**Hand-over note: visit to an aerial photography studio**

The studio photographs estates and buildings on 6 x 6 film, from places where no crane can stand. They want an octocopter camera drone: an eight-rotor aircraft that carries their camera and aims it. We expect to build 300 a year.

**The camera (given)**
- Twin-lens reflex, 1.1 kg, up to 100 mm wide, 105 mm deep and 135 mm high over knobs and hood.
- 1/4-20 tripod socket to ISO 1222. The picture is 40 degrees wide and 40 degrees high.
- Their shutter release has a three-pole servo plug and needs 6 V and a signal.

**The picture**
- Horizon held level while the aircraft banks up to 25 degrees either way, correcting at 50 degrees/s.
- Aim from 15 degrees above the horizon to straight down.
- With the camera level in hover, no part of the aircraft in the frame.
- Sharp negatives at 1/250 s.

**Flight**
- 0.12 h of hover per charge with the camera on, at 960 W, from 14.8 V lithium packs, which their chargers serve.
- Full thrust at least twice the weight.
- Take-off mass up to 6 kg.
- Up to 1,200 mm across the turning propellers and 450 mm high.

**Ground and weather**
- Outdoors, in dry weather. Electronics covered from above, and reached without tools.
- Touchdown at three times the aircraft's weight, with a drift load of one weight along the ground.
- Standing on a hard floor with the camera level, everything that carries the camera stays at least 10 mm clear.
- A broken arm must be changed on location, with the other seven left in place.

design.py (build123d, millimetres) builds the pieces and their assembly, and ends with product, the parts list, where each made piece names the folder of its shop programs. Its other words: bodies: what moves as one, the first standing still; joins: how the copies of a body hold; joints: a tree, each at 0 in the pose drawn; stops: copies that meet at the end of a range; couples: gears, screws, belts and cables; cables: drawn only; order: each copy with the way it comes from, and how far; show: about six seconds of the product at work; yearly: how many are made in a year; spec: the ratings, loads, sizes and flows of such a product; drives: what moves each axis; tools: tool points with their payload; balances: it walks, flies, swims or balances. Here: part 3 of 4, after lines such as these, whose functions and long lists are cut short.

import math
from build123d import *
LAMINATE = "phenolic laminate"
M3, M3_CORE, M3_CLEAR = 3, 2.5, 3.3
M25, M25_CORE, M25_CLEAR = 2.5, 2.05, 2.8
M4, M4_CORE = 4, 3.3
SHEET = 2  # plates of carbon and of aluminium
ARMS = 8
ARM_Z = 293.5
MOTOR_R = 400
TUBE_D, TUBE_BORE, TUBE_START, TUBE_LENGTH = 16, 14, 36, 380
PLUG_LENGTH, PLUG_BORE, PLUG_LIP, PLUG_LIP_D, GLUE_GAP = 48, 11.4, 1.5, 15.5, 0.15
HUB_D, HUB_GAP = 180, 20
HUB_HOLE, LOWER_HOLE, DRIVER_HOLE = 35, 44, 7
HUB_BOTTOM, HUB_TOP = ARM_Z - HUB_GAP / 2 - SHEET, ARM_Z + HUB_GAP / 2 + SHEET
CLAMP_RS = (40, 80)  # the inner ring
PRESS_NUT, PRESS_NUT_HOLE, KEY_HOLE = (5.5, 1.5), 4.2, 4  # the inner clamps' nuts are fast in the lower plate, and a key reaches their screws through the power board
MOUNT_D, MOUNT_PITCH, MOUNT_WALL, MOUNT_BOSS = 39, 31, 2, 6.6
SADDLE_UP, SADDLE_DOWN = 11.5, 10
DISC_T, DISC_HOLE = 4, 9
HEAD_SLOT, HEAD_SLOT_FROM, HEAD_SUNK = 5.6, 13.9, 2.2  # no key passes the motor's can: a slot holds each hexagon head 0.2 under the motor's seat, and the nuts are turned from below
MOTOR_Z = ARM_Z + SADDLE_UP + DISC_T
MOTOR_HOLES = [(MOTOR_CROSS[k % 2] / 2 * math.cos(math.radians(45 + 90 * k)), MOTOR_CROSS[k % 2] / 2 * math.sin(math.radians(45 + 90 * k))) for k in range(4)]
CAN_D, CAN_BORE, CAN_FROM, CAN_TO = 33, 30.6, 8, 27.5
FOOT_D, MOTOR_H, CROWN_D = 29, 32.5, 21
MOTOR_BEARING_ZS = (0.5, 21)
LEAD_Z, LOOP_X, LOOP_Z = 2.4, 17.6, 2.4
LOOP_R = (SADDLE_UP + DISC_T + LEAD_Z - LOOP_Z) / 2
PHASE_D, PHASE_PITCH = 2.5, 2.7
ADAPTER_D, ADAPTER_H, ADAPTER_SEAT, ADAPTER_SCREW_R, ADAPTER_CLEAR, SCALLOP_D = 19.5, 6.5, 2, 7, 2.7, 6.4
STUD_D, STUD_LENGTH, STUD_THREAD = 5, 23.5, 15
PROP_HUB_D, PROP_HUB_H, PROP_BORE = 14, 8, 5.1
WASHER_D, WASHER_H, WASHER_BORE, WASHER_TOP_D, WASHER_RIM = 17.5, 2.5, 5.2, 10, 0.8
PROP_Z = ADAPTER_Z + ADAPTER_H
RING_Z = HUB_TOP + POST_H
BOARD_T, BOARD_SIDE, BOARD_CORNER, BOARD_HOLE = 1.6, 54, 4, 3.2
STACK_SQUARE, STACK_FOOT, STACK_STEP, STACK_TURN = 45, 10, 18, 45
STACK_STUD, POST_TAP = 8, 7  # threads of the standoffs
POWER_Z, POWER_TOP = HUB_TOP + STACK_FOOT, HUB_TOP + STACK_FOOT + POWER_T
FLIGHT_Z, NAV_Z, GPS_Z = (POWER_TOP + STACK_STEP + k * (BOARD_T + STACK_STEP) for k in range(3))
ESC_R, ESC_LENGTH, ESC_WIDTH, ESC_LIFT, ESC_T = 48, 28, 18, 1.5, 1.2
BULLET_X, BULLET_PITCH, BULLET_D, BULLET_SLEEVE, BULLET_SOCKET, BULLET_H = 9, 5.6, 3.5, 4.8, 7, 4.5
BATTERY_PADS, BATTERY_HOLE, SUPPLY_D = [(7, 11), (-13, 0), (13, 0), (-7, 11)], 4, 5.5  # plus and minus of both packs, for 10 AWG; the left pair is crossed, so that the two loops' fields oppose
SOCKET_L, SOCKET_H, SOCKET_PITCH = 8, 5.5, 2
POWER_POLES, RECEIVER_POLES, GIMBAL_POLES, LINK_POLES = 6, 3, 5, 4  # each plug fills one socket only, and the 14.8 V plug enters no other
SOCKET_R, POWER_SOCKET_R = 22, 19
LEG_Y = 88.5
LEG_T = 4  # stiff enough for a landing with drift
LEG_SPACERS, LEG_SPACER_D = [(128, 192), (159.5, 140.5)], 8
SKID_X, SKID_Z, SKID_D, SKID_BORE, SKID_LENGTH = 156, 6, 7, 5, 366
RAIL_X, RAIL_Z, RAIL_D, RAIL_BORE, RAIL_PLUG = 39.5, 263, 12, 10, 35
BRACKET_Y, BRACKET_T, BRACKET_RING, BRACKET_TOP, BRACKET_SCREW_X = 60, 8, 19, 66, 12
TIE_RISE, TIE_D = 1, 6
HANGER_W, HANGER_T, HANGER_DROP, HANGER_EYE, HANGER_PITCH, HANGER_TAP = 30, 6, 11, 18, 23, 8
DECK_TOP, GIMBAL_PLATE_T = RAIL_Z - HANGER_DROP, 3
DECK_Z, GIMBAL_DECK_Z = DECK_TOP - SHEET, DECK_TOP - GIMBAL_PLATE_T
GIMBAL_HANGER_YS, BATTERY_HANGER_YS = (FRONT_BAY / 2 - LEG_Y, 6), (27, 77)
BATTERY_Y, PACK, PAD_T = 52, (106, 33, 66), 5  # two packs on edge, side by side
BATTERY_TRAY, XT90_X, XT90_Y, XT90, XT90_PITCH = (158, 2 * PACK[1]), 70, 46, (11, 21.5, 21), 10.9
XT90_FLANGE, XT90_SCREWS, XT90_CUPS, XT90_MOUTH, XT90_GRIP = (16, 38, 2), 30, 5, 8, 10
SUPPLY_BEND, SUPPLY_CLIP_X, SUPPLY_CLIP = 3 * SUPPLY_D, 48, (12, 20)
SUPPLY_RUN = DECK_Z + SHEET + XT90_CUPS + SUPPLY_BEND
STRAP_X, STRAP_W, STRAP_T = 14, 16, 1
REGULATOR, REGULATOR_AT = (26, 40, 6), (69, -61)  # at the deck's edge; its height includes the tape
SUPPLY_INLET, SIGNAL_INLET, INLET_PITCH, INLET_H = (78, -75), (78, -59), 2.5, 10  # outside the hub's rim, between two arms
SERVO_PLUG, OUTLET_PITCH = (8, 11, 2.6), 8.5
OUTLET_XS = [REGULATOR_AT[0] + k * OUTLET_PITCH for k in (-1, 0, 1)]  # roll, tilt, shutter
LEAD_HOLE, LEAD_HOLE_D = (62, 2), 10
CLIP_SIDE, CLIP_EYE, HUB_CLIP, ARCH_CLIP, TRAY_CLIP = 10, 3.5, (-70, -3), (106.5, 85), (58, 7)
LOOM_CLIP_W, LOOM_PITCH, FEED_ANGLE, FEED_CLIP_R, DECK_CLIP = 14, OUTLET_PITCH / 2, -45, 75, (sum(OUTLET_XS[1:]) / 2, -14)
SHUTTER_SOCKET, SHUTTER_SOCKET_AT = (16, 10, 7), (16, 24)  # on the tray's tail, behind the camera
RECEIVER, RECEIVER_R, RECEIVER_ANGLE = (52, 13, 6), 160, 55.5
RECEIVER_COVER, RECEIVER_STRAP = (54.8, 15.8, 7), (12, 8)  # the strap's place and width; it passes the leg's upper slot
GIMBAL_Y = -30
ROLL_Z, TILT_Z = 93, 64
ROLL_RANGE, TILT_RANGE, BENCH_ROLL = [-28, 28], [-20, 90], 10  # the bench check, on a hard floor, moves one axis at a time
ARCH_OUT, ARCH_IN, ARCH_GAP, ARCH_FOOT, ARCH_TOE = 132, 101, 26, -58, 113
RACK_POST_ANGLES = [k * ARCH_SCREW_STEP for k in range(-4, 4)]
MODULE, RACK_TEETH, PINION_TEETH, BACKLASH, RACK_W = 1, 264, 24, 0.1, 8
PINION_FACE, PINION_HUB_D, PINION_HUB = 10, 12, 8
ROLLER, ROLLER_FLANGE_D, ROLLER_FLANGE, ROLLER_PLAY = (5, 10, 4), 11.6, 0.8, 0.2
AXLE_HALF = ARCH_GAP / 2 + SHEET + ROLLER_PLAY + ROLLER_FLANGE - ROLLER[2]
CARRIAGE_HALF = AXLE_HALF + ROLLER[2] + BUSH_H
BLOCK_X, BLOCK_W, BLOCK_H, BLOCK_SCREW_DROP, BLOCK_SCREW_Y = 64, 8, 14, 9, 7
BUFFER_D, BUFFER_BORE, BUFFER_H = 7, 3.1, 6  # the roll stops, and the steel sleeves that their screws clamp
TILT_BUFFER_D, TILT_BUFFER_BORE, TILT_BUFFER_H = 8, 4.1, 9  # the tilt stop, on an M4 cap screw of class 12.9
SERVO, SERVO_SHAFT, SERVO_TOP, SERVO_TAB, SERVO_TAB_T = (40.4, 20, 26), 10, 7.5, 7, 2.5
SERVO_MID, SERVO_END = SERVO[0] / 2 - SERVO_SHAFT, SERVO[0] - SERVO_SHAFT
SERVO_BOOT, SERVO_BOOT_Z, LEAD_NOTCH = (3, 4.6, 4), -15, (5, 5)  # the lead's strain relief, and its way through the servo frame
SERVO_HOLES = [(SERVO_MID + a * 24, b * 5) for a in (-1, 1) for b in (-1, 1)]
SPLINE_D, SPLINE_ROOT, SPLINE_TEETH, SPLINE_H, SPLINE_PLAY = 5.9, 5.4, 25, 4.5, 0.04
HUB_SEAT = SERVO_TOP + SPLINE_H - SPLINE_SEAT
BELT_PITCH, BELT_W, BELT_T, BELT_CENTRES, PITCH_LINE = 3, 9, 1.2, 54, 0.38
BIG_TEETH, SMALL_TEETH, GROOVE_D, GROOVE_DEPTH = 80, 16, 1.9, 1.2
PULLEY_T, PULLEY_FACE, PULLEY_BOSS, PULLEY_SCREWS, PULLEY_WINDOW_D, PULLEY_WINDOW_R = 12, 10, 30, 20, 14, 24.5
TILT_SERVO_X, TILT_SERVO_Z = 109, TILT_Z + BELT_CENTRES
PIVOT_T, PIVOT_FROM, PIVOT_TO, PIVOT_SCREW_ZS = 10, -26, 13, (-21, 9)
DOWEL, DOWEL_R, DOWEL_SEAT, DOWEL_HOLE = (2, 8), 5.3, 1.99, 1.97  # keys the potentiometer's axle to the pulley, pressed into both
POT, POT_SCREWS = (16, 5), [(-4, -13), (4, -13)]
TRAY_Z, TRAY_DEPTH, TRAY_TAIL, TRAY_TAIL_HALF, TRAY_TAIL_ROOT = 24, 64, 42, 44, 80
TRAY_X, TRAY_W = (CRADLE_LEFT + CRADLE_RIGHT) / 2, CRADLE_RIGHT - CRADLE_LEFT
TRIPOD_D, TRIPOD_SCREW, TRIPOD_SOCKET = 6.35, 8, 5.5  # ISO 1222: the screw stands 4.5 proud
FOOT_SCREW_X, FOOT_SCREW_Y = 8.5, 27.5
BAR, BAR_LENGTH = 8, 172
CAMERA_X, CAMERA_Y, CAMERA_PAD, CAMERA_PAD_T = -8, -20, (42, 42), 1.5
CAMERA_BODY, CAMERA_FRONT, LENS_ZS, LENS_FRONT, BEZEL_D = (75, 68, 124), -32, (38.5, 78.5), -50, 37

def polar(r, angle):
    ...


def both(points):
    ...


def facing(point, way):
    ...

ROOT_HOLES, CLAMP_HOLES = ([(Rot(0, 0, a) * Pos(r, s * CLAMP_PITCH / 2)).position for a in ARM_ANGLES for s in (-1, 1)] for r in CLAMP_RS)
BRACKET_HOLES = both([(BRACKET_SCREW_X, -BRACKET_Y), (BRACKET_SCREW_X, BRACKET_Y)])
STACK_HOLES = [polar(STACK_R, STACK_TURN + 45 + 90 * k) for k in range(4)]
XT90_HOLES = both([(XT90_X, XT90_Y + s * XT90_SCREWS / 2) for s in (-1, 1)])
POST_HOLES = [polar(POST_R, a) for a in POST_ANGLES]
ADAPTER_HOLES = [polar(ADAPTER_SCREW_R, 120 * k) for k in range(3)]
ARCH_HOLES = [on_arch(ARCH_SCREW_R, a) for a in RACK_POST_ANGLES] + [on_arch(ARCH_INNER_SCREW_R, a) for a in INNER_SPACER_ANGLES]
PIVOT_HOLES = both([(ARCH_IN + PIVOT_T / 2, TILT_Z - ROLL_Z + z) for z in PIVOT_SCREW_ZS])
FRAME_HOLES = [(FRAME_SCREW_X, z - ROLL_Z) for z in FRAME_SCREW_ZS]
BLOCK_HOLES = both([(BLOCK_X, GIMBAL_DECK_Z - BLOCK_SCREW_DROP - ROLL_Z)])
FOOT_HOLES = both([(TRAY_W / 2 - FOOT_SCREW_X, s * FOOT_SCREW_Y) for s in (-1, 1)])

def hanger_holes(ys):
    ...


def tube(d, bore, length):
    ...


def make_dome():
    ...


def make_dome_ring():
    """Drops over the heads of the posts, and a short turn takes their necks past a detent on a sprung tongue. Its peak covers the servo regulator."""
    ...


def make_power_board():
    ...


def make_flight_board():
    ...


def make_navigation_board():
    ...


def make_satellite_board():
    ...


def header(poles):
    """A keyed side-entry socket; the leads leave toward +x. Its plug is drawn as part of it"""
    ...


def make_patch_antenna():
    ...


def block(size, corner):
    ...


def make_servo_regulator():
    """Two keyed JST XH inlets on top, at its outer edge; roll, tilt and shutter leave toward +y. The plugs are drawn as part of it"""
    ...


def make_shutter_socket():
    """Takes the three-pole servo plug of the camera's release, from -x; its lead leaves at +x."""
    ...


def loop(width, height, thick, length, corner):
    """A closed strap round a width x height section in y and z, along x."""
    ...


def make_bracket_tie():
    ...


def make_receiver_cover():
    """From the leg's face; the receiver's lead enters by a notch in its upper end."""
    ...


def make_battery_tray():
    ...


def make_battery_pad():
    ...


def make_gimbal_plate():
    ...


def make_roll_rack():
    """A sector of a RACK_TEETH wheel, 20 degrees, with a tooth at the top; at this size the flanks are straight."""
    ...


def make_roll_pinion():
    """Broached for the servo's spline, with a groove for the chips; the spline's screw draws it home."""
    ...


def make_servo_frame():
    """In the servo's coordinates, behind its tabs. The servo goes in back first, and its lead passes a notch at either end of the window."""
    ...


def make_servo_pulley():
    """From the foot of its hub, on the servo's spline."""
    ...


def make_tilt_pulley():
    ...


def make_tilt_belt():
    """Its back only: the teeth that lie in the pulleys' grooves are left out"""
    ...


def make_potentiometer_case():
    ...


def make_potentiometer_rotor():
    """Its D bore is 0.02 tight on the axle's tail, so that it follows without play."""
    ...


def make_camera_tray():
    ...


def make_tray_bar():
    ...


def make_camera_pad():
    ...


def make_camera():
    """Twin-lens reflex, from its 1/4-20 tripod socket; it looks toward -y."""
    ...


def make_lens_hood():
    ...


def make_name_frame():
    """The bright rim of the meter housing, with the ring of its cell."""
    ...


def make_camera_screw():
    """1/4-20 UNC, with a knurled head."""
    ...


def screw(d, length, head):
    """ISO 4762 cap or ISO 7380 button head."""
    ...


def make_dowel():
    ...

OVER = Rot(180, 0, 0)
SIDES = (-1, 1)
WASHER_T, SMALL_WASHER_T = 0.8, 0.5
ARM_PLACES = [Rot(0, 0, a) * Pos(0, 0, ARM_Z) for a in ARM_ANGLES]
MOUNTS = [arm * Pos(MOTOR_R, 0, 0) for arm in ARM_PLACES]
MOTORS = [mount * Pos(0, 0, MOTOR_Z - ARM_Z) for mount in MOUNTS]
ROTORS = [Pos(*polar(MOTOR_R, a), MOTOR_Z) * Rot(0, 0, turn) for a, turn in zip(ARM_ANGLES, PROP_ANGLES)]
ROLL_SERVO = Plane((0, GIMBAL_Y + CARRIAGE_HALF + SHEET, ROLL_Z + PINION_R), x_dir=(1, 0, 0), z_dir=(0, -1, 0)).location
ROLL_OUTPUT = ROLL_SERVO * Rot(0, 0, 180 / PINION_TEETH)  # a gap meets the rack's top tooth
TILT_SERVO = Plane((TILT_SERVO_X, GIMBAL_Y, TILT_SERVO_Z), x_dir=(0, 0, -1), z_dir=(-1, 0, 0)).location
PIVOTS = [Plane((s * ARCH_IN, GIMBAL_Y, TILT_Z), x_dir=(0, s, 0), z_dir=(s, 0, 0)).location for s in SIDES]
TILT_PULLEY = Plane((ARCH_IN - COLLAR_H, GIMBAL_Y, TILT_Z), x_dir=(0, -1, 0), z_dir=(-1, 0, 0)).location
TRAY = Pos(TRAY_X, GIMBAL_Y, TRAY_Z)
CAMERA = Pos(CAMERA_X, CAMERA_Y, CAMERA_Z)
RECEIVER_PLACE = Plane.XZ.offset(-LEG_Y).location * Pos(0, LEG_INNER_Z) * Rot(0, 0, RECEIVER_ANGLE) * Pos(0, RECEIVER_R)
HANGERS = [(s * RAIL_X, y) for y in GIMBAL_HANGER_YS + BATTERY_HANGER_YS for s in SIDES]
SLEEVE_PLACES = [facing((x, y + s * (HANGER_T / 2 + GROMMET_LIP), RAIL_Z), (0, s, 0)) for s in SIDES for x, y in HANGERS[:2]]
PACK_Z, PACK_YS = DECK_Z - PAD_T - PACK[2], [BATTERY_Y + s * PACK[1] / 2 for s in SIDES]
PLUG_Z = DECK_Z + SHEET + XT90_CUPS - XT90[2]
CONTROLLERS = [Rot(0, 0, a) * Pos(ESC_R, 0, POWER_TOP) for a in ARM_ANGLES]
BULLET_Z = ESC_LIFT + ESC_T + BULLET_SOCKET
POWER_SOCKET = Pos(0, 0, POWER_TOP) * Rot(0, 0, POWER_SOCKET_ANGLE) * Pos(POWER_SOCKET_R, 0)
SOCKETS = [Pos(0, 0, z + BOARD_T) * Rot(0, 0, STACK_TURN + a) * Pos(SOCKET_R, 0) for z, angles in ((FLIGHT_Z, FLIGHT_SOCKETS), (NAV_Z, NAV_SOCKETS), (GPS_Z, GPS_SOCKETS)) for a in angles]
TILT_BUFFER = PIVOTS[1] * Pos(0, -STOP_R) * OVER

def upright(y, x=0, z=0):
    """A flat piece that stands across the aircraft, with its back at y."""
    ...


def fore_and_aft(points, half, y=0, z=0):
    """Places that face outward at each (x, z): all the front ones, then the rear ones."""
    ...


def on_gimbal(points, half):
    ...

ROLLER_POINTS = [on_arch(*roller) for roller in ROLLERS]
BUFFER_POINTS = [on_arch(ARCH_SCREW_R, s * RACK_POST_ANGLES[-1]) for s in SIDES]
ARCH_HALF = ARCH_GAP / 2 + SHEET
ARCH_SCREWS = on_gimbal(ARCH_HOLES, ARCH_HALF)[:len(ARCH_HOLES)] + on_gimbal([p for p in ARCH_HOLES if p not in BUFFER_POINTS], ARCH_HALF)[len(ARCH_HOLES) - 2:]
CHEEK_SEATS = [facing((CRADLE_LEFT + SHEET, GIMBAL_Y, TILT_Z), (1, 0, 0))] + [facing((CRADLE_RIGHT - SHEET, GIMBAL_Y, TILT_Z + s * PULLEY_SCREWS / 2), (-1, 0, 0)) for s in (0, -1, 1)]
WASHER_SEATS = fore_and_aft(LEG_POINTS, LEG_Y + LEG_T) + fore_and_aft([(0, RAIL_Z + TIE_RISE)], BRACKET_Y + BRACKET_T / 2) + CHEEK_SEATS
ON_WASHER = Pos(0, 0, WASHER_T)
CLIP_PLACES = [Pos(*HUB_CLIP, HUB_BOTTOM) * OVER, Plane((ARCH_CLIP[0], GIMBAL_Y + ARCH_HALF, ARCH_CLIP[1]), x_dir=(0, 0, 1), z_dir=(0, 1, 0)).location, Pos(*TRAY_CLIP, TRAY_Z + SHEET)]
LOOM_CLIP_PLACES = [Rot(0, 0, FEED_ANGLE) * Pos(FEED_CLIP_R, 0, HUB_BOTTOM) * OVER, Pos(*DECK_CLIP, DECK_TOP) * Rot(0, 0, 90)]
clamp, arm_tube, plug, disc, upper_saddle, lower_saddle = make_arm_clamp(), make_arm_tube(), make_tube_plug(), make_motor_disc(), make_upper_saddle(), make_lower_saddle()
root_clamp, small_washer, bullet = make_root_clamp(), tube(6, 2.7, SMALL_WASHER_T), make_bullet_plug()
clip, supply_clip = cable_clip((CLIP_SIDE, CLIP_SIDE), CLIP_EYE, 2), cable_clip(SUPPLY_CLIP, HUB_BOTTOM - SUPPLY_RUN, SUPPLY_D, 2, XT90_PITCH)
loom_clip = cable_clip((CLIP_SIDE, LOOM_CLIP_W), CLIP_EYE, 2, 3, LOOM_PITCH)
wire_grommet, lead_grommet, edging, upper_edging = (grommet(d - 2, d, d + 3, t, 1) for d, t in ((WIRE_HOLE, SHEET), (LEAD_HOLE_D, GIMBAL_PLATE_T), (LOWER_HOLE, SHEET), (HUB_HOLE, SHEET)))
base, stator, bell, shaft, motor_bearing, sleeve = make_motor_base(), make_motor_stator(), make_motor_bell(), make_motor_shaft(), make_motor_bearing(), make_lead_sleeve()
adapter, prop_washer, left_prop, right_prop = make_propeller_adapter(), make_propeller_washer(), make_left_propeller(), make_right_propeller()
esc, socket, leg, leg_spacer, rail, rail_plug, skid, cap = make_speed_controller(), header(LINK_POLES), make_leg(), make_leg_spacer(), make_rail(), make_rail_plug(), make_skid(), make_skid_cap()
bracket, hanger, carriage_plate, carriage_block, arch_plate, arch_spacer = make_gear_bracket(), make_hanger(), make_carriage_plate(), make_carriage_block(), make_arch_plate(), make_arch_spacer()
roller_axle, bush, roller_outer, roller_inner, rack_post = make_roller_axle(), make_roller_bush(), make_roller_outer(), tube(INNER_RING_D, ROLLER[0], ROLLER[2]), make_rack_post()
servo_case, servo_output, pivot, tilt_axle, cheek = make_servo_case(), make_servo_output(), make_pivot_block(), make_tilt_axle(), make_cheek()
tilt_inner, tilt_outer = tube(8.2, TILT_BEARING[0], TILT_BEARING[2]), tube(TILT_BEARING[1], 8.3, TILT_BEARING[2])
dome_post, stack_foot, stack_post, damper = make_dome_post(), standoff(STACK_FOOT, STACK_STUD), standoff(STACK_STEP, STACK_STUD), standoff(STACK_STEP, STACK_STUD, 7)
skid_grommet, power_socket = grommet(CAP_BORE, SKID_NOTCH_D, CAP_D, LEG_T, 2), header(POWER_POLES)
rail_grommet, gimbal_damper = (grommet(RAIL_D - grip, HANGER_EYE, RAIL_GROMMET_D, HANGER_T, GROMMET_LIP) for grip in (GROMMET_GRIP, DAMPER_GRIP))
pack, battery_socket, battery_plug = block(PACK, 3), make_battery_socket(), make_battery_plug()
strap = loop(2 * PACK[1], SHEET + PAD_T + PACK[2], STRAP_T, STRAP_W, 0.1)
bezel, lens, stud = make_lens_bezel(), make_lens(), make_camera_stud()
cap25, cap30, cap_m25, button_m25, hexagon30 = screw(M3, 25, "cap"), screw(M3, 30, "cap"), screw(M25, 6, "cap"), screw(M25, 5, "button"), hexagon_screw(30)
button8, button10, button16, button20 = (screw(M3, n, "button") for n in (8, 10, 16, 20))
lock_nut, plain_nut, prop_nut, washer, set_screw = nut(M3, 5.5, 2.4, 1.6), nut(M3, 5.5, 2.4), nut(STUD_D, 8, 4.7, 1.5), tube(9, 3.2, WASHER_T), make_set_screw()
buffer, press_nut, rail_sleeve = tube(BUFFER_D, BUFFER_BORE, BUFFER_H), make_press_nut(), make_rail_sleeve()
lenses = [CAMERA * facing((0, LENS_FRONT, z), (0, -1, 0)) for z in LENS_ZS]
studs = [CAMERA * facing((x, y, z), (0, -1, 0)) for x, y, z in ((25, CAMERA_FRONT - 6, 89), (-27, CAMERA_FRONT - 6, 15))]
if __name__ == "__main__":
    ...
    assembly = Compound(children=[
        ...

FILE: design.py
        *[arm * Pos(CLAMP_RS[0], 0, 0) * turn * Pos(0, 0, -HUB_GAP / 2) * root_clamp for turn in (Pos(), OVER) for arm in ARM_PLACES],  # Root clamp
        *[arm * Pos(CLAMP_RS[1], 0, 0) * turn * Pos(0, 0, -HUB_GAP / 2) * clamp for turn in (Pos(), OVER) for arm in ARM_PLACES],  # Arm clamp
        *[Pos(p.X, p.Y, HUB_TOP) * cap25 for p in ROOT_HOLES],  # Root screw, locking patch
        *[Pos(p.X, p.Y, HUB_BOTTOM) * OVER * press_nut for p in ROOT_HOLES],  # Press nut
        *[Pos(p.X, p.Y, HUB_TOP) * cap30 for p in CLAMP_HOLES],  # Clamp screw
        *[Pos(p.X, p.Y, HUB_BOTTOM) * OVER * lock_nut for p in CLAMP_HOLES],  # Clamp nut
        *[arm * Pos(TUBE_START, 0, 0) * Rot(0, 90, 0) * arm_tube for arm in ARM_PLACES],  # Arm tube
        *[arm * Pos(x, 0, 0) * Rot(0, 90 * way, 0) * plug for x, way in ((TUBE_START, 1), (TUBE_START + TUBE_LENGTH, -1)) for arm in ARM_PLACES],  # Tube plug
        *[mount * upper_saddle for mount in MOUNTS],  # Upper saddle
        *[mount * OVER * lower_saddle for mount in MOUNTS],  # Lower saddle
        *[mount * Pos(0, 0, SADDLE_UP) * disc for mount in MOUNTS],  # Motor disc
        *[motor * Pos(0, s * MOUNT_PITCH / 2, -HEAD_SUNK) * Rot(0, 0, 90) * hexagon30 for motor in MOTORS for s in SIDES],  # Mount screw
        *[mount * Pos(0, s * MOUNT_PITCH / 2, -SADDLE_DOWN) * OVER * lock_nut for mount in MOUNTS for s in SIDES],  # Mount nut
        *[motor * Pos(x, y, -DISC_T) * OVER * button10 for motor in MOTORS for x, y in MOTOR_HOLES],  # Motor screw, thread lock
        *[motor * base for motor in MOTORS],  # Motor base
        *[motor * stator for motor in MOTORS],  # Motor stator
        *[motor * Pos(0, 0, z) * motor_bearing for motor in MOTORS for z in MOTOR_BEARING_ZS],  # Motor bearing
        *[mount * Pos(0, 0, LOOP_Z) * sleeve for mount in MOUNTS],  # Lead sleeve
        *[rotor * bell for rotor in ROTORS],  # Motor bell
        *[rotor * shaft for rotor in ROTORS],  # Motor shaft
        *[rotor * Pos(0, 0, MOTOR_H) * adapter for rotor in ROTORS],  # Propeller adapter
        *[rotor * Pos(x, y, MOTOR_H + ADAPTER_SEAT) * cap_m25 for rotor in ROTORS for x, y in ADAPTER_HOLES],  # Adapter screw, thread lock
        *[rotor * Pos(0, 0, PROP_Z - MOTOR_Z) * left_prop for rotor in ROTORS[0::2]],  # Left propeller
        *[rotor * Pos(0, 0, PROP_Z - MOTOR_Z) * right_prop for rotor in ROTORS[1::2]],  # Right propeller
        *[rotor * Pos(0, 0, PROP_Z - MOTOR_Z + PROP_HUB_H) * prop_washer for rotor in ROTORS],  # Propeller washer
        *[rotor * Pos(0, 0, PROP_Z - MOTOR_Z + PROP_HUB_H + WASHER_H) * prop_nut for rotor in ROTORS],  # Propeller nut

        *[Pos(x, y, HUB_TOP) * stack_foot for x, y in STACK_HOLES],  # Stack foot
        *[Pos(x, y, HUB_TOP - SHEET) * OVER * button8 for x, y in STACK_HOLES],  # Stack screw, locking patch
        Pos(0, 0, POWER_Z) * make_power_board(),  # Power board-1
        *[place * esc for place in CONTROLLERS],  # Speed controller
        *[place * Pos(BULLET_X, k * BULLET_PITCH, BULLET_Z) * bullet for place in CONTROLLERS for k in (-1, 0, 1)],  # Bullet plug
        *[Pos(x, y, POWER_TOP) * damper for x, y in STACK_HOLES],  # Board damper
        Pos(0, 0, FLIGHT_Z) * Rot(0, 0, STACK_TURN) * make_flight_board(),  # Flight board-1
        Pos(0, 0, NAV_Z) * Rot(0, 0, STACK_TURN) * make_navigation_board(),  # Navigation board-1
        Pos(0, 0, GPS_Z) * Rot(0, 0, STACK_TURN) * make_satellite_board(),  # Satellite board-1
        Pos(0, 0, GPS_Z + BOARD_T) * Rot(0, 0, STACK_TURN) * make_patch_antenna(),  # Patch antenna-1
        *[Pos(x, y, z + BOARD_T) * stack_post for z in (FLIGHT_Z, NAV_Z) for x, y in STACK_HOLES],  # Stack post
        *[Pos(x, y, GPS_Z + BOARD_T) * plain_nut for x, y in STACK_HOLES],  # Stack nut, locking varnish
        *[place * power_socket for place in (POWER_SOCKET, SOCKETS[0])],  # Power socket
        SOCKETS[1] * header(RECEIVER_POLES),  # Receiver socket-1
        SOCKETS[2] * header(GIMBAL_POLES),  # Gimbal socket-1
        *[place * socket for place in SOCKETS[3:]],  # Socket
        *[Pos(x, y, HUB_TOP) * dome_post for x, y in POST_HOLES],  # Dome post
        *[Pos(x, y, HUB_TOP - SHEET) * OVER * button8 for x, y in POST_HOLES],  # Dome screw, locking patch
        Pos(0, 0, RING_Z) * make_dome_ring(),  # Dome ring-1
        Pos(0, 0, RING_Z + SHEET) * make_dome(),  # Dome-1

        *[upright(s * BRACKET_Y + BRACKET_T / 2, z=RAIL_Z) * bracket for s in SIDES],  # Gear bracket
        *[Pos(x, y, HUB_BOTTOM + SHEET) * button8 for x, y in BRACKET_HOLES],  # Gear screw, thread lock

        upright(0, z=RAIL_Z + TIE_RISE) * make_bracket_tie(),  # Bracket tie-1
        *[upright(LEG_Y, s * RAIL_X, RAIL_Z) * rail for s in SIDES],  # Rail
        *[place * rail_plug for place in fore_and_aft(both([(RAIL_X, RAIL_Z)]), LEG_Y)],  # Rail plug
        *[facing((s * (RAIL_X + RAIL_D / 2 + 4), y, RAIL_Z), (s, 0, 0)) * set_screw for y in (-BRACKET_Y, BRACKET_Y) for s in SIDES],  # Rail set screw, thread lock
        *[upright(y) * leg for y in (-LEG_Y, LEG_Y + LEG_T)],  # Leg
        *[upright(0, x, z) * leg_spacer for x, z in both(LEG_SPACERS)],  # Leg spacer
        *[place * washer for place in WASHER_SEATS],  # Washer
        *[place * ON_WASHER * button10 for place in WASHER_SEATS[:12]],  # Leg screw, thread lock
        *[place * ON_WASHER * button16 for place in WASHER_SEATS[12:14]],  # Tie screw, thread lock
        *[place * skid_grommet for place in fore_and_aft(both([(SKID_X, SKID_Z)]), LEG_Y + LEG_T / 2)],  # Skid grommet
        *[upright(SKID_LENGTH / 2, s * SKID_X, SKID_Z) * skid for s in SIDES],  # Skid
        *[place * cap for place in fore_and_aft(both([(SKID_X, SKID_Z)]), SKID_LENGTH / 2)],  # Skid cap
        RECEIVER_PLACE * block(RECEIVER, 1.5),  # Receiver-1
        RECEIVER_PLACE * make_receiver_cover(),  # Receiver cover-1
        RECEIVER_PLACE * Pos(-RECEIVER_STRAP[0], STRAP_T / 2, (RECEIVER_COVER[2] - LEG_T) / 2) * loop(RECEIVER_COVER[1] + STRAP_T, RECEIVER_COVER[2] + LEG_T, STRAP_T, RECEIVER_STRAP[1], 0.1),  # Receiver strap-1

        *[upright(y + HANGER_T / 2, x, RAIL_Z) * hanger for x, y in HANGERS],  # Hanger
        *[upright(y, x, RAIL_Z) * gimbal_damper for x, y in HANGERS[:4]],  # Gimbal damper
        *[upright(y, x, RAIL_Z) * rail_grommet for x, y in HANGERS[4:]],  # Rail grommet
        *[place * rail_sleeve for place in SLEEVE_PLACES],  # Rail sleeve
        *[Pos(x, y, GIMBAL_DECK_Z) * OVER * button10 for x, y in hanger_holes(GIMBAL_HANGER_YS)],  # Damper screw, locking patch
        *[Pos(x, y, DECK_Z) * OVER * button8 for x, y in hanger_holes(BATTERY_HANGER_YS)],  # Hanger screw, locking patch
        Pos(0, BATTERY_Y, DECK_Z) * make_battery_tray(),  # Battery tray-1
        Pos(0, BATTERY_Y, DECK_Z - PAD_T) * make_battery_pad(),  # Battery pad-1
        *[Pos(0, y, PACK_Z) * pack for y in PACK_YS],  # Battery
        *[Pos(s * STRAP_X, BATTERY_Y, (PACK_Z + DECK_Z + SHEET) / 2) * strap for s in SIDES],  # Battery strap
        *[Pos(s * XT90_X, XT90_Y, DECK_Z + SHEET) * battery_socket for s in SIDES],  # Battery socket
        *[Pos(x, y, DECK_Z + SHEET + XT90_FLANGE[2]) * button10 for x, y in XT90_HOLES],  # Socket screw
        *[Pos(x, y, DECK_Z) * OVER * lock_nut for x, y in XT90_HOLES],  # Socket nut
        *[Pos(s * XT90_X, XT90_Y, PLUG_Z) * battery_plug for s in SIDES],  # Battery plug
        *[Pos(s * SUPPLY_CLIP_X, XT90_Y, HUB_BOTTOM) * OVER * supply_clip for s in SIDES],  # Supply clip

        Pos(0, 0, GIMBAL_DECK_Z) * make_gimbal_plate(),  # Gimbal plate-1
        Pos(*REGULATOR_AT, DECK_TOP) * make_servo_regulator(),  # Servo regulator-1
        Pos(*LEAD_HOLE, DECK_TOP - GIMBAL_PLATE_T / 2) * lead_grommet,  # Lead grommet-1
        *[place * clip for place in CLIP_PLACES],  # Cable clip
        *[place * loom_clip for place in LOOM_CLIP_PLACES],  # Loom clip
        *[Pos(s * BLOCK_X, GIMBAL_Y, GIMBAL_DECK_Z) * carriage_block for s in SIDES],  # Carriage block
        *[Pos(s * BLOCK_X, GIMBAL_Y + t * BLOCK_SCREW_Y, DECK_TOP) * button8 for s in SIDES for t in SIDES],  # Deck screw, thread lock
        *[upright(y, z=ROLL_Z) * carriage_plate for y in (GIMBAL_Y - CARRIAGE_HALF, GIMBAL_Y + CARRIAGE_HALF + SHEET)],  # Carriage plate
        *[place * button8 for place in on_gimbal(BLOCK_HOLES, CARRIAGE_HALF + SHEET)],  # Carriage screw, thread lock
        *[upright(GIMBAL_Y, x, ROLL_Z + z) * roller_axle for x, z in ROLLER_POINTS],  # Roller axle
        *[place * roller_inner for place in on_gimbal(ROLLER_POINTS, AXLE_HALF)],  # Roller inner ring
        *[place * roller_outer for place in on_gimbal(ROLLER_POINTS, AXLE_HALF)],  # Roller
        *[place * bush for place in on_gimbal(ROLLER_POINTS, AXLE_HALF + ROLLER[2])],  # Roller bush
        *[place * button10 for place in on_gimbal(ROLLER_POINTS, CARRIAGE_HALF + SHEET)],  # Roller screw, thread lock
        ROLL_SERVO * servo_case,  # Roll servo-1
        ROLL_OUTPUT * servo_output,  # Roll servo output-1
        *[ROLL_SERVO * Pos(x, y, -SERVO_TAB_T) * OVER * button10 for x, y in SERVO_HOLES],  # Roll servo screw
        *[ROLL_SERVO * Pos(x, y, SHEET) * lock_nut for x, y in SERVO_HOLES],  # Roll servo nut
        ROLL_OUTPUT * Pos(0, 0, HUB_SEAT) * make_roll_pinion(),  # Roll pinion-1
        ROLL_SERVO * Pos(0, 0, HUB_SEAT + PINION_HUB + PINION_FACE) * button20,  # Pinion screw, thread lock-1

        *[upright(y, z=ROLL_Z) * arch_plate for y in (GIMBAL_Y - ARCH_GAP / 2, GIMBAL_Y + ARCH_HALF)],  # Arch plate
        upright(GIMBAL_Y + RACK_W / 2, z=ROLL_Z) * make_roll_rack(),  # Roll rack-1
        *[upright(GIMBAL_Y, x, ROLL_Z + z) * Rot(180 * k, 0, 0) * rack_post for k, (x, z) in enumerate(ARCH_HOLES[:len(RACK_POST_ANGLES)])],  # Rack post
        *[upright(GIMBAL_Y, x, ROLL_Z + z) * arch_spacer for x, z in ARCH_HOLES[len(RACK_POST_ANGLES):]],  # Arch spacer
        *[place * button10 for place in ARCH_SCREWS],  # Arch screw, thread lock
        *[place * buffer for place in on_gimbal(BUFFER_POINTS, ARCH_HALF)[2:]],  # Roll buffer
        *[place * button16 for place in on_gimbal(BUFFER_POINTS, ARCH_HALF + BUFFER_H)[2:]],  # Buffer screw, thread lock
        *[place * pivot for place in PIVOTS],  # Pivot block
        *[place * button8 for place in on_gimbal(PIVOT_HOLES, ARCH_HALF)],  # Pivot screw, thread lock
        TILT_BUFFER * tube(TILT_BUFFER_D, TILT_BUFFER_BORE, TILT_BUFFER_H),  # Tilt buffer-1
        TILT_BUFFER * Pos(0, 0, TILT_BUFFER_H) * screw(M4, 16, "cap"),  # Stop screw, thread lock-1
        *[place * tilt_outer for place in PIVOTS],  # Tilt bearing outer ring
        *[place * tilt_inner for place in PIVOTS],  # Tilt bearing inner ring
        PIVOTS[1] * Pos(0, 0, PIVOT_T) * make_potentiometer_case(),  # Tilt potentiometer-1
        PIVOTS[1] * Pos(0, 0, PIVOT_T) * make_potentiometer_rotor(),  # Potentiometer rotor-1
        *[PIVOTS[1] * Pos(x, y, PIVOT_T + 2) * button8 for x, y in POT_SCREWS],  # Potentiometer screw, thread lock
        TILT_SERVO * make_servo_frame(),  # Servo frame-1
        *[place * small_washer for place in on_gimbal(FRAME_HOLES, ARCH_HALF)],  # Frame washer
        *[place * button_m25 for place in on_gimbal(FRAME_HOLES, ARCH_HALF + SMALL_WASHER_T)],  # Frame screw, thread lock
        TILT_SERVO * servo_case,  # Tilt servo-1
        TILT_SERVO * servo_output,  # Tilt servo output-1
        *[TILT_SERVO * Pos(x, y, 0) * button8 for x, y in SERVO_HOLES],  # Tilt servo screw, thread lock
        TILT_SERVO * Pos(0, 0, HUB_SEAT) * make_servo_pulley(),  # Servo pulley-1
        TILT_SERVO * Pos(0, 0, HUB_SEAT + SPLINE_H + 1.5) * button8,  # Servo pulley screw, thread lock-1
        TILT_PULLEY * Pos(0, 0, (PULLEY_FACE - BELT_W) / 2) * make_tilt_belt(),  # Tilt belt-1

        *[place * tilt_axle for place in PIVOTS],  # Tilt axle
        PIVOTS[1] * Pos(DOWEL_R, 0, -1 - DOWEL[1]) * make_dowel(),  # Axle dowel-1
        TILT_PULLEY * make_tilt_pulley(),  # Tilt pulley-1
        *[TRAY * Rot(0, 0, turn) * Pos(-TRAY_W / 2, 0, SHEET) * cheek for turn in (0, 180)],  # Cheek
        *[place * ON_WASHER * button10 for place in (CHEEK_SEATS[0], *CHEEK_SEATS[2:])],  # Cheek screw, thread lock
        CHEEK_SEATS[1] * ON_WASHER * button20,  # Axle screw, thread lock-1
        TRAY * make_camera_tray(),  # Camera tray-1
        TRAY * Pos(0, -FOOT_SCREW_Y, -BAR / 2) * make_tray_bar(),  # Tray bar-1
        *[TRAY * Pos(x, y, 2 * SHEET) * button10 for x, y in FOOT_HOLES],  # Tray screw, thread lock
        *[TRAY * Pos(x, y, 0) * OVER * lock_nut for x, y in FOOT_HOLES[2:]],  # Tray nut
        Pos(CAMERA_X, CAMERA_Y, TRAY_Z + SHEET) * make_camera_pad(),  # Camera pad-1
        Pos(*SHUTTER_SOCKET_AT, TRAY_Z + SHEET) * make_shutter_socket(),  # Shutter socket-1
        Pos(CAMERA_X, CAMERA_Y, TRAY_Z) * OVER * make_camera_screw(),  # Camera screw-1
        CAMERA * make_camera(),  # Camera-1
        *[place * bezel for place in lenses],  # Lens bezel
        *[place * lens for place in lenses],  # Lens
        CAMERA * upright(LENS_FRONT - 4, z=LENS_ZS[0]) * make_lens_hood(),  # Lens hood-1
        CAMERA * upright(CAMERA_FRONT - 10, z=116.5) * make_name_frame(),  # Meter frame-1
        *[place * stud for place in studs],  # Camera button
    ])

# ---------------------------------------------------------------- the product

CARBON, BLACK, BRIGHT = "#2a2b2d plastic", "#24262b anodised", "aluminium"
MOTOR = "brushless outrunner motor, 2814 class, 760 rpm/V, 14.8 V 20 A 300 W, 25 A for 60 s, 12 teeth, 14 magnets, vented foot with M3 holes 19 x 25"
CAMERA_UNIT = "twin-lens reflex film camera, 6 x 6"
ROLL_UNIT = "low-profile multi-turn servo with potentiometer, 6 V 2 A, 0.88 N m, 0.09 s per 60 degrees"
TILT_UNIT = "low-profile servo for an external potentiometer, 6 V 2 A, 0.88 N m, 0.09 s per 60 degrees"
POT_UNIT = "hollow-shaft potentiometer 5 kohm, 4 mm D bore"
ROLLER_UNIT = "flanged ball bearing MF105ZZ, 5 x 10 x 4"
ROLL_RATIO, TILT_RATIO = RACK_TEETH / PINION_TEETH, BIG_TEETH / SMALL_TEETH
SERVO_STALL, SERVO_SPEED, GEAR_EFFICIENCY = 0.88, 660, 0.85
NUMBERS = range(1, ARMS + 1)


def named(name, *numbers):
    return [f"{name}-{n}" for n in numbers]


def upto(name, last, first=1):
    return named(name, *range(first, last + 1))


def of_arm(name, arm, each):
    return upto(name, arm * each, (arm - 1) * each + 1)


def made(name, material, finish, **more):
    return {name: {"folder": name.lower().replace(" ", "_"), "material": material, "finish": finish, **more}}


def thread(male, start, end, d=M3, pitch=0.5):
    return {"male": male, "d": d, "pitch": pitch, "from": list(start), "to": list(end)}


def post(height, stud, name, finish, material="PA6", grams=0.5):
    return {"bought": name, "finish": finish, "material": material, "grams": grams,
            "threads": [thread(False, (0, 0, 0), (0, 0, POST_TAP)), thread(True, (0, 0, height), (0, 0, height + stud))]}


def unit(name, finish, material, grams, **more):
    return {"bought": name, "finish": finish, "material": material, "grams": grams, **more}


def steel(name, finish="stainless steel"):
    return {"bought": name, "finish": finish}


def nylon(name, finish):
    return {"bought": name, "finish": finish, "material": "PA6"}


SPLINE_THREAD = [thread(False, (0, 0, SERVO_TOP + SPLINE_H), (0, 0, SERVO_TOP + SPLINE_H - 7.5))]
pieces = {
    **made("Lower plate", LAMINATE, CARBON), **made("Upper plate", LAMINATE, CARBON), **made("Arm tube", LAMINATE, CARBON), **made("Motor disc", LAMINATE, CARBON),
    **made("Leg", LAMINATE, CARBON), **made("Rail", LAMINATE, CARBON), **made("Skid", LAMINATE, CARBON), **made("Battery tray", LAMINATE, CARBON), **made("Gimbal plate", LAMINATE, CARBON),
    **made("Root clamp", "PA6-GF30", "black plastic"), **made("Arm clamp", "PA6-GF30", "black plastic"),
    **made("Upper saddle", "PA6-GF30", "black plastic"), **made("Lower saddle", "PA6-GF30", "black plastic"),
    **made("Left propeller", "PA6-GF30", "#48484a plastic"), **made("Right propeller", "PA6-GF30", "#48484a plastic"),
    **made("Tube plug", "PA6-GF30", "black plastic"), **made("Hanger", "acetal (POM)", "black plastic"), **made("Roll rack", "phenolic laminate", "#c9a36a plastic"),
    **made("Roll pinion", "acetal (POM)", "black plastic"), **made("Tilt pulley", "acetal (POM)", "black plastic"), **made("Dome post", "acetal (POM)", "#d8dade plastic"),
    **made("Rail sleeve", "acetal (POM)", "black plastic"),
    **made("Propeller adapter", "aluminium 7075-T6", BRIGHT, threads=[thread(True, (0, 0, ADAPTER_H + STUD_LENGTH), (0, 0, ADAPTER_H + STUD_LENGTH - STUD_THREAD), STUD_D, 0.8)]),
    **made("Propeller washer", "aluminium 6061-T6", BRIGHT), **made("Gear bracket", "aluminium 6061-T6", BRIGHT), **made("Bracket tie", "aluminium 6061-T6", BRIGHT),
    **made("Rail plug", "aluminium 6061-T6", BRIGHT), **made("Roller axle", "aluminium 6061-T6", BRIGHT), **made("Roller bush", "aluminium 6061-T6", BRIGHT),
    **made("Leg spacer", "aluminium 6061-T6", BLACK), **made("Arch spacer", "aluminium 6061-T6", BLACK), **made("Carriage plate", "aluminium 6061-T6", BLACK),
    **made("Carriage block", "aluminium 6061-T6", BLACK), **made("Arch plate", "aluminium 6061-T6", BLACK), **made("Pivot block", "aluminium 6061-T6", BLACK),
    **made("Servo frame", "aluminium 6061-T6", BLACK), **made("Camera tray", "aluminium 6061-T6", BLACK), **made("Tray bar", "aluminium 6061-T6", BLACK),
    **made("Rack post", "aluminium 6061-T6", BLACK), **made("Cheek", "aluminium 5052-H32", BLACK), **made("Tilt axle", "stainless steel 303", "stainless steel"),
    **made("Dome", "PETG", "clear"), **made("Receiver cover", "PETG", "clear"), **made("Dome ring", "PC", "clear"), **made("Battery pad", "foam", "black foam"), **made("Camera pad", "rubber", "black rubber"),
    **made("Power board", "FR4", "black plastic"), **made("Flight board", "FR4", "black plastic"), **made("Navigation board", "FR4", "#7a2a22 plastic"), **made("Satellite board", "FR4", "#7a2a22 plastic"),

    "Motor base": unit(MOTOR, "#d09a3c gold", "aluminium 6061-T6", 13, threads=[thread(False, (x, y, 0), (x, y, 6)) for x, y in MOTOR_HOLES]),
    "Motor stator": unit(MOTOR, "copper", "copper", 43),
    "Motor bearing": unit(MOTOR, "steel", "bearing steel 100Cr6", 1),
    "Lead sleeve": unit("heat-shrink sleeve 9.5 mm", "black rubber", "rubber", 0.4),
    "Motor bell": unit(MOTOR, "#d09a3c gold", "aluminium 6061-T6", 43, threads=[thread(False, (x, y, MOTOR_H), (x, y, CAN_TO), M25, 0.45) for x, y in ADAPTER_HOLES]),
    "Motor shaft": unit(MOTOR, "steel", "steel C45", 4),
    "Speed controller": unit("brushless speed controller 30 A, 14.8 V, I2C, solder tabs, three 3.5 mm bullet sockets", "black plastic", "FR4", 11),
    "Bullet plug": unit("bullet connector 3.5 mm, 40 A, male, in heat-shrink", "black rubber", "brass C360", 0.6),
    **{name: unit(f"JST PH connector, {poles} poles, 2 A, side entry, with plug", "white plastic", "PA6", poles / 4)
       for name, poles in (("Power socket", POWER_POLES), ("Receiver socket", RECEIVER_POLES), ("Gimbal socket", GIMBAL_POLES), ("Socket", LINK_POLES))},
    "Patch antenna": unit("ceramic GPS patch antenna 25 x 25 x 4", "#c99a80 paint", "ceramic", 9),
    "Receiver": unit("2.4 GHz radio receiver, 8 channels, 5 V 0.05 A", "#e8eef6 plastic", "PVC", 9),
    "Servo regulator": unit("servo regulator, 14.8 V to 6 V 5 A, three signal channels, keyed sockets", "black plastic", "PVC", 16),
    "Battery": unit("lithium polymer flight battery 4S 14.8 V 5 Ah 30C, 10 AWG leads and balance lead", "#202226 plastic", "PVC", 490),
    "Battery socket": unit("XT90 panel connector, 90 A, 120 A peak", "#e2b714 plastic", "PA6", 8),
    "Battery plug": unit("XT90 plug, 90 A, 120 A peak", "#e2b714 plastic", "PA6", 7),
    "Battery strap": unit("hook-and-loop strap 16 x 350", "black fabric", "fabric", 4, flexible=True),
    "Receiver strap": unit("hook-and-loop strap 8 x 100", "black fabric", "fabric", 0.5, flexible=True),
    "Stack foot": post(STACK_FOOT, STACK_STUD, "nylon standoff M3 x 10 + 8, male-female", "black plastic"),
    "Stack post": post(STACK_STEP, STACK_STUD, "nylon standoff M3 x 18 + 8, male-female", "black plastic"),
    "Board damper": post(STACK_STEP, STACK_STUD, "rubber vibration mount M3 x 8, 7 x 18, male-female", "black rubber", "rubber", 2),
    "Skid grommet": unit("rubber grommet 7 x 9 x 12 for 4 panel", "black rubber", "rubber EPDM", 0.4),
    "Rail grommet": unit("rubber grommet 12 x 18 x 21 for 6 panel", "black rubber", "rubber EPDM", 1.7),
    # 1.9 kg on four of 70 N/mm, 82 apart along the rails: with the plate's give it swings at 14 Hz in pitch and 13 in roll, three times as fast as the attitude loop,
    # and bounces at 57 Hz, so that two fifths of the rotors' 105 Hz pass.
    "Gimbal damper": unit("high-damping silicone vibration grommet, 30 Shore A, 12 x 18 x 21 for 6 panel", "black rubber", "silicone", 1.7),
    "Wire grommet": unit("rubber grommet 9 x 11 x 14 for 2 panel", "black rubber", "rubber EPDM", 0.3),
    "Lead grommet": unit("rubber grommet 8 x 10 x 13 for 3 panel", "black rubber", "rubber EPDM", 0.3),
    "Hub edging": unit("rubber grommet 42 x 44 x 47 for 2 panel", "black rubber", "rubber EPDM", 1.2),
    "Upper edging": unit("rubber grommet 33 x 35 x 38 for 2 panel", "black rubber", "rubber EPDM", 1),
    "Supply clip": unit("self-adhesive twin cable clip 12 x 20 for 5.5 mm leads", "black plastic", "PA6", 1.2),
    "Cable clip": unit("self-adhesive cable clip 10 x 10 for a 2 mm lead", "black plastic", "PA6", 0.3),
    "Loom clip": unit("self-adhesive cable clip 10 x 14 for three 2 mm leads", "black plastic", "PA6", 0.5),
    "Shutter socket": unit("servo extension socket, 3 poles, 6 V 2 A, with latch, in a self-adhesive holder", "black plastic", "PA6", 1.5),
    "Skid cap": unit("rubber end cap for 7 mm tube", "black rubber", "rubber EPDM", 1.6),
    "Roll buffer": unit("rubber buffer 7 x 6 with steel sleeve", "black rubber", "rubber NBR", 0.4),
    "Tilt buffer": unit("rubber buffer 8 x 9 with steel sleeve", "black rubber", "rubber NBR", 0.8),
    "Roll servo": unit(ROLL_UNIT, "black plastic", "PA6", 41), "Roll servo output": unit(ROLL_UNIT, "brass", "brass C360", 4, threads=SPLINE_THREAD),
    "Tilt servo": unit(TILT_UNIT, "black plastic", "PA6", 41), "Tilt servo output": unit(TILT_UNIT, "brass", "brass C360", 4, threads=SPLINE_THREAD),
    "Tilt potentiometer": unit(POT_UNIT, "black plastic", "PA6", 2.5), "Potentiometer rotor": unit(POT_UNIT, "white plastic", "acetal (POM)", 0.5),
    "Roller": unit(ROLLER_UNIT, "steel", "bearing steel 100Cr6", 1), "Roller inner ring": unit(ROLLER_UNIT, "steel", "bearing steel 100Cr6", 0.4),
    "Tilt bearing outer ring": {"bought": "BEARING 686"}, "Tilt bearing inner ring": {"bought": "BEARING 686"},
    "Tilt belt": unit("toothed belt HTD 270-3M, 3 mm pitch, 9 wide", "black rubber", "rubber CR", 6),
    "Servo pulley": unit("timing pulley HTD 3M, 16 teeth, for a 25-tooth servo spline", BLACK, "aluminium 6061-T6", 5),
    "Camera": unit(CAMERA_UNIT, "#1e1f20 paint", "aluminium A380", 1030, threads=[thread(False, (0, 0, 0), (0, 0, TRIPOD_SOCKET), TRIPOD_D, 1.27)]),
    "Lens bezel": unit(CAMERA_UNIT, "chrome", "brass C360", 10), "Lens": unit(CAMERA_UNIT, "#5c6584 paint", "glass", 8),
    "Lens hood": unit(CAMERA_UNIT, "#1e1f20 paint", "aluminium 5052-H32", 10), "Meter frame": unit(CAMERA_UNIT, "chrome", "brass C360", 1),
    "Camera button": unit(CAMERA_UNIT, "chrome", "brass C360", 1),
    "Camera screw": unit("tripod thumb screw 1/4-20 UNC x 8", "stainless steel", "stainless steel 304", 13, threads=[thread(True, (0, 0, 0), (0, 0, -TRIPOD_SCREW), TRIPOD_D, 1.27)]),
    "Washer": unit("large washer ISO 7093 M3, 3.2 x 9 x 0.8", "stainless steel", "stainless steel 304", 0.35),
    "Propeller nut": steel("ISO7040 M5", "blackened steel"), "Adapter screw, thread lock": steel("ISO4762 M2.5x6", "blackened steel"),
    "Pivot screw, thread lock": steel("ISO7380 M3x8", "blackened steel"), "Tray screw, thread lock": steel("ISO7380 M3x10", "blackened steel"), "Rail set screw, thread lock": steel("ISO4026 M3x4"),
    "Stack nut, locking varnish": nylon("ISO4032 M3", "white plastic"), "Axle dowel": steel("ISO2338 2x8"),
    "Root screw, locking patch": steel("ISO4762 M3x25"), "Clamp screw": steel("ISO4762 M3x30"), "Mount screw": steel("ISO4017 M3x30"),
    "Press nut": unit("broaching nut M3 for laminate, knurled shank for a 4.2 hole", "stainless steel", "stainless steel 303", 0.3, threads=[thread(False, (0, 0, -PRESS_NUT[1]), (0, 0, PRESS_NUT[1]))]),
    **{name: steel("ISO10511 M3") for name in ("Clamp nut", "Mount nut", "Tray nut", "Socket nut", "Roll servo nut")},
    "Frame screw, thread lock": steel("ISO7380 M2.5x5"), "Frame washer": steel("ISO7089 M2.5"),
    **{name: steel("ISO7380 M3x8") for name in ("Stack screw, locking patch", "Gear screw, thread lock", "Hanger screw, locking patch", "Deck screw, thread lock", "Carriage screw, thread lock",
                                                "Potentiometer screw, thread lock", "Tilt servo screw, thread lock", "Servo pulley screw, thread lock", "Dome screw, locking patch")},
    **{name: steel("ISO7380 M3x10") for name in ("Leg screw, thread lock", "Arch screw, thread lock", "Cheek screw, thread lock", "Socket screw", "Roll servo screw", "Roller screw, thread lock",
                                                 "Motor screw, thread lock", "Damper screw, locking patch")},
    **{name: steel("ISO7380 M3x16") for name in ("Tie screw, thread lock", "Buffer screw, thread lock")},
    "Stop screw, thread lock": steel("ISO4762 M4x16", "blackened steel"),  # class 12.9
    **{name: steel("ISO7380 M3x20") for name in ("Pinion screw, thread lock", "Axle screw, thread lock")},
}

PROPELLERS = [f"{'Left' if n % 2 else 'Right'} propeller-{(n + 1) // 2}" for n in NUMBERS]
CAMERA_PARTS = ["Camera-1", "Lens hood-1", "Meter frame-1", *upto("Lens bezel", 2), *upto("Lens", 2), *upto("Camera button", 2)]
bodies = {
    "frame": ["Lower plate-1"],
    **{f"rotor {n}": [f"Motor bell-{n}", f"Motor shaft-{n}", f"Propeller adapter-{n}", *of_arm("Adapter screw, thread lock", n, 3), PROPELLERS[n - 1], f"Propeller washer-{n}", f"Propeller nut-{n}"] for n in NUMBERS},
    "arch": [*upto("Arch plate", 2), "Roll rack-1", *upto("Rack post", 8), *upto("Arch spacer", 3), *upto("Arch screw, thread lock", len(ARCH_SCREWS)), *upto("Roll buffer", 2), *upto("Buffer screw, thread lock", 2),
             *upto("Pivot block", 2), *upto("Pivot screw, thread lock", 8), *upto("Tilt bearing outer ring", 2), "Tilt potentiometer-1", *upto("Potentiometer screw, thread lock", 2), "Servo frame-1",
             *upto("Frame washer", 4), *upto("Frame screw, thread lock", 4), "Tilt servo-1", *upto("Tilt servo screw, thread lock", 4), "Tilt belt-1", "Tilt buffer-1", "Stop screw, thread lock-1", "Cable clip-2"],
    "cradle": [*upto("Tilt axle", 2), "Axle dowel-1", *upto("Tilt bearing inner ring", 2), "Potentiometer rotor-1", "Tilt pulley-1", *upto("Cheek", 2), *upto("Washer", 18, 15), *upto("Cheek screw, thread lock", 3),
               "Axle screw, thread lock-1", "Camera tray-1", "Tray bar-1", *upto("Tray screw, thread lock", 4), *upto("Tray nut", 2), "Camera pad-1", "Camera screw-1", "Cable clip-3", "Shutter socket-1", *CAMERA_PARTS],
    "roll pinion": ["Roll servo output-1", "Roll pinion-1", "Pinion screw, thread lock-1"],
    "servo pulley": ["Tilt servo output-1", "Servo pulley-1", "Servo pulley screw, thread lock-1"],
    **{f"roller {n}": [f"Roller-{n}"] for n in range(1, 9)},
}


def hinge(name, on, moves, at, axis, **more):
    return {"name": name, "type": "hinge", "on": on, "moves": moves, "at": list(at), "axis": list(axis), **more}


joints = [
    *[hinge(f"rotor {n}", "frame", f"rotor {n}", ROTORS[n - 1].position, (0, 0, 1)) for n in NUMBERS],
    hinge("roll", "frame", "arch", (0, GIMBAL_Y, ROLL_Z), (0, 1, 0), range=ROLL_RANGE),
    hinge("tilt", "arch", "cradle", (0, GIMBAL_Y, TILT_Z), (1, 0, 0), range=TILT_RANGE),
    hinge("roll pinion", "frame", "roll pinion", ROLL_SERVO.position, (0, 1, 0)),
    hinge("servo pulley", "arch", "servo pulley", TILT_SERVO.position, (1, 0, 0)),
    *[hinge(f"roller {n}", "frame", f"roller {n}", place.position, (0, 1, 0)) for n, place in enumerate(on_gimbal(ROLLER_POINTS, AXLE_HALF), 1)],
]
couples = [
    {"follows": "roll pinion", "drive": "roll", "ratio": -ROLL_RATIO, "between": ["Roll pinion-1", "Roll rack-1"]},
    {"follows": "servo pulley", "drive": "tilt", "between": ["Servo pulley-1", "Tilt pulley-1"], "belt": "Tilt belt-1"},
    *[{"follows": f"roller {n}", "drive": "roll", "friction": True, "between": [f"Roller-{n}", f"Arch plate-{1 + (n > 4)}"]} for n in range(1, 9)],
]
BOARD_SOCKETS = {"Power board-1": ["Power socket-1"], "Flight board-1": ["Power socket-2", "Receiver socket-1", "Gimbal socket-1", "Socket-1"],
                 "Navigation board-1": upto("Socket", 3, 2), "Satellite board-1": ["Socket-4"]}
joins = [
    *[[f"Tube plug-{n + end}", f"Arm tube-{n}", "glue"] for n in NUMBERS for end in (0, ARMS)],
    *[[copy, "Lower plate-1", "press"] for copy in upto("Press nut", 2 * ARMS)],
    *[[f"Speed controller-{n}", "Power board-1", "solder"] for n in NUMBERS],
    *[[plug, f"Speed controller-{n}", "press"] for n in NUMBERS for plug in of_arm("Bullet plug", n, 3)],  # held by their sprung pins, and pulled out by hand
    *[[socket, board, "solder"] for board, sockets in BOARD_SOCKETS.items() for socket in sockets],
    ["Patch antenna-1", "Satellite board-1", "solder"], ["Dome-1", "Dome ring-1", "glue"], *[["Dome ring-1", post, "snap"] for post in upto("Dome post", ARMS)],
    *[[f"Rail plug-{n}", f"Rail-{2 - n % 2}", "glue"] for n in range(1, 5)],
    *[[f"{name}-{n}", f"Rail-{2 - n % 2}", "press"] for name in ("Gimbal damper", "Rail grommet") for n in range(1, 5)],
    *[[f"{name}-{n}", f"Skid-{2 - n % 2}", "press"] for name in ("Skid grommet", "Skid cap") for n in range(1, 5)],
    ["Receiver-1", "Leg-2", "glue"], ["Servo regulator-1", "Gimbal plate-1", "glue"],  # double-sided foam tape
    ["Loom clip-2", "Gimbal plate-1", "glue"], *[[clip, "Lower plate-1", "glue"] for clip in ("Cable clip-1", "Loom clip-1", *upto("Supply clip", 2))], ["Cable clip-2", "Arch plate-2", "glue"],
    *[[copy, "Camera tray-1", "glue"] for copy in ("Cable clip-3", "Shutter socket-1")], ["Receiver strap-1", "Leg-2", "glue"], ["Receiver strap-1", "Receiver cover-1", "tie"], ["Battery pad-1", "Battery tray-1", "glue"],
    *[[f"Battery plug-{n}", f"Battery socket-{n}", "press"] for n in (1, 2)],  # held by its sprung contacts, and pulled out by hand
    *[[f"Battery strap-{n}", copy, "tie"] for n in (1, 2) for copy in ("Battery tray-1", "Battery-1", "Battery-2")],  # closed by hook and loop
    ["Axle dowel-1", "Tilt axle-2", "press"], ["Axle dowel-1", "Tilt pulley-1", "press"], ["Potentiometer rotor-1", "Tilt axle-2", "press"],
    *[[f"Tilt bearing outer ring-{n}", f"Pivot block-{n}", "press"] for n in (1, 2)], *[[f"Tilt bearing inner ring-{n}", f"Tilt axle-{n}", "press"] for n in (1, 2)],
    ["Camera pad-1", "Camera tray-1", "glue"],
    ["Lens hood-1", "Lens bezel-1", "press"],  # the camera's own bayonet
]

X, Y, Z = Vector(1, 0, 0), Vector(0, 1, 0), Vector(0, 0, 1)


def cable(d, colour, points, place=Pos(), on="frame"):
    """points: (x, y, z, way) in the coordinates of place, with the body's name last where it is another."""
    through = []
    for x, y, z, way, *body in points:
        at = (place * Pos(x, y, z)).position
        through.append([(body or [on])[0], list(at), list(((place * Pos(Vector(x, y, z) + way)).position - at).normalized())])
    return {"d": d, "finish": f"{colour} rubber", "through": through}

def phase_lead(k):
    """From its plug on the speed controller, over the power board's edge, down through the upper plate and along the tube into the motor."""
    turn, under, top = 3 * PHASE_D, POWER_Z - 5, POWER_TOP + BULLET_Z + BULLET_H
    y, wide, edge, dive, end = k * PHASE_PITCH, k * BULLET_PITCH, ESC_R + BULLET_X + turn, (under - ARM_Z) / 2, MOTOR_R + LOOP_X
    return [(edge - turn, wide, top, Z), (edge, wide, top + turn, X), (edge + turn, wide, top, -Z), (edge + turn, y, under + turn, -Z), (edge, y, under, -X), (TUBE_START - 2, y, under, -X),
            (TUBE_START - 2 - dive, y, ARM_Z + dive, -Z), (TUBE_START - 2, y, ARM_Z, X), (TUBE_START + PLUG_LENGTH, y, ARM_Z, X), (end - PLUG_LENGTH, y, ARM_Z + LOOP_Z, X), (end, y, ARM_Z + LOOP_Z, X),
            (end + LOOP_R, y, ARM_Z + LOOP_Z + LOOP_R, Z), (end, y, MOTOR_Z + LEAD_Z, -X), (MOTOR_R + FOOT_D / 2 - 5, y, MOTOR_Z + LEAD_Z, -X)]


def supply_lead(s, y, pad):
    """From an XT90 socket through its clip, over the rail and up through the hub to its pad."""
    turn, high, (x, end) = SUPPLY_BEND, SUPPLY_RUN, pad
    return [(s * XT90_X, y, high - turn, Z), (s * (XT90_X - turn), y, high, -s * X), (x + s * turn, y, high, -s * X), (x, y - turn, high, -Y), (x, end + turn, high, -Y), (x, end, high + turn, Z), (x, end, POWER_Z, Z)]


def pack_lead(s, k, y):
    """From the plug down and round into the end of the pack that lies at y."""
    pole, way = k * XT90_PITCH / 2, Vector(s * (PACK[0] / 2 - XT90_X), y - XT90_Y, 0)
    low = PACK_Z + 2 * SUPPLY_D
    return [(s * XT90_X, XT90_Y + pole, PLUG_Z - XT90_GRIP, -Z), (s * XT90_X, XT90_Y + pole, low + way.length, -Z), (s * PACK[0] / 2, y + pole, low, way)]


def to_inlet(top, lane, inlet):
    """Down through the hub, over the rail and through a clip to the deck's edge, with a bow for the plug and for the play of the gimbal's dampers."""
    turn, out = 7, Vector(polar(1, FEED_ANGLE))
    run = lambda r: Vector(r, lane * LOOM_PITCH, HUB_RUN).rotate(Axis.Z, FEED_ANGLE)
    x, y = inlet
    return [(*top, HUB_TOP - 5, -Z), (*top, HUB_RUN + turn + 2, -Z), (*run(LOWER_HOLE / 2 - 1), out), (*run(FEED_CLIP_R + CLIP_SIDE / 2), out),
            (x - turn, y, HUB_RUN, X), (x, y, HUB_RUN - turn, -Z), (x, y, DECK_TOP + REGULATOR[2] + INLET_H, -Z)]


def roll_loop(x, aside):
    """From an outlet through the deck's clip, and in a loop over a leg spacer that gives the arch its roll."""
    return [(x, OUTLET_Y, DECK_RUN, Y), (x, DECK_CLIP[1] + CLIP_SIDE / 2, DECK_RUN, Y), (x + 16, 8 - aside, DECK_RUN, Vector(3, 2, 0)), (112 + aside, 30 - aside, 238, Vector(2, 4, -2)),
            (143, 66 - aside, 196, Vector(1, 0, -3)), (150, 36 - aside, 152 + aside, Vector(0, -3, -2))]


def shutter_lead():
    """Beside the tilt lead to the arch's clip, then in a loop behind the tilt pulley to the tray's clip and the socket."""
    (x, z), y, high = ARCH_CLIP, GIMBAL_Y + ARCH_HALF + CLIP_EYE, TRAY_Z + SHEET + CLIP_EYE
    on_the_arch = [(140, 2, 128, Vector(-2, -3, -2)), (x, y, z + CLIP_SIDE / 2, -Z), (x, y, z - CLIP_SIDE / 2, -Z), (x + 2, y + 14, TILT_Z, Vector(1, 2, 0))]
    on_the_tray = [(96, 18), *[(TRAY_CLIP[0] + s * CLIP_SIDE / 2, TRAY_CLIP[1]) for s in (1, -1)], (SHUTTER_SOCKET_AT[0] + SHUTTER_SOCKET[0] / 2, SHUTTER_SOCKET_AT[1])]
    return roll_loop(OUTLET_XS[2], 4) + [(*p, "arch") for p in on_the_arch] + [(*p, high, -X, "cradle") for p in on_the_tray]


def socket_z(face):
    return face + SOCKET_H / 2


def board_link(y, lower, upper, start=SOCKET_R):
    """Out of one socket and back into the one above it; lower and upper are the faces that they stand on."""
    mouth, turn = SOCKET_R + SOCKET_L / 2 + 2, (upper - lower) / 2
    return [(start + SOCKET_L / 2 + 2, y, socket_z(lower), X), (mouth + 1, y, socket_z(lower), X), (mouth + 1 + turn, y, socket_z(lower) + turn, Z), (mouth, y, socket_z(upper), -X)]


def down_the_middle():
    """From a socket of the flight board, under it and down through the power board."""
    mouth, turn, high = SOCKET_R + SOCKET_L / 2 + 2, 7, socket_z(FLIGHT_Z + BOARD_T)
    return [(mouth, 0, high, X), (mouth + turn, 0, high - turn, -Z), (mouth, 0, high - 2 * turn, -X), (turn + 2.5, 0, high - 2 * turn, -X), (2.5, 0, high - 3 * turn, -Z), (2.5, 0, HUB_TOP, -Z)]


def turned_by(points, angle):
    return [(*(Rot(0, 0, angle) * Pos(x, y, z)).position, way.rotate(Axis.Z, angle)) for x, y, z, way in points]


DECK_RUN, HUB_RUN, OUTLET_Y = DECK_TOP + CLIP_EYE, HUB_BOTTOM - CLIP_EYE, REGULATOR_AT[1] + REGULATOR[1] / 2 + SERVO_PLUG[1]
ROLL_BOOT = (ROLL_SERVO * Pos(SERVO_END + SERVO_BOOT[0], 0, SERVO_BOOT_Z)).position
RECEIVER_END = (RECEIVER_PLACE * Pos(RECEIVER[0] / 2, 0, RECEIVER[2] / 2)).position
SERVO_BACK, BOOT_END = TILT_SERVO_X - SERVO_TOP + SERVO[2], SERVO_END + SERVO_BOOT[0]
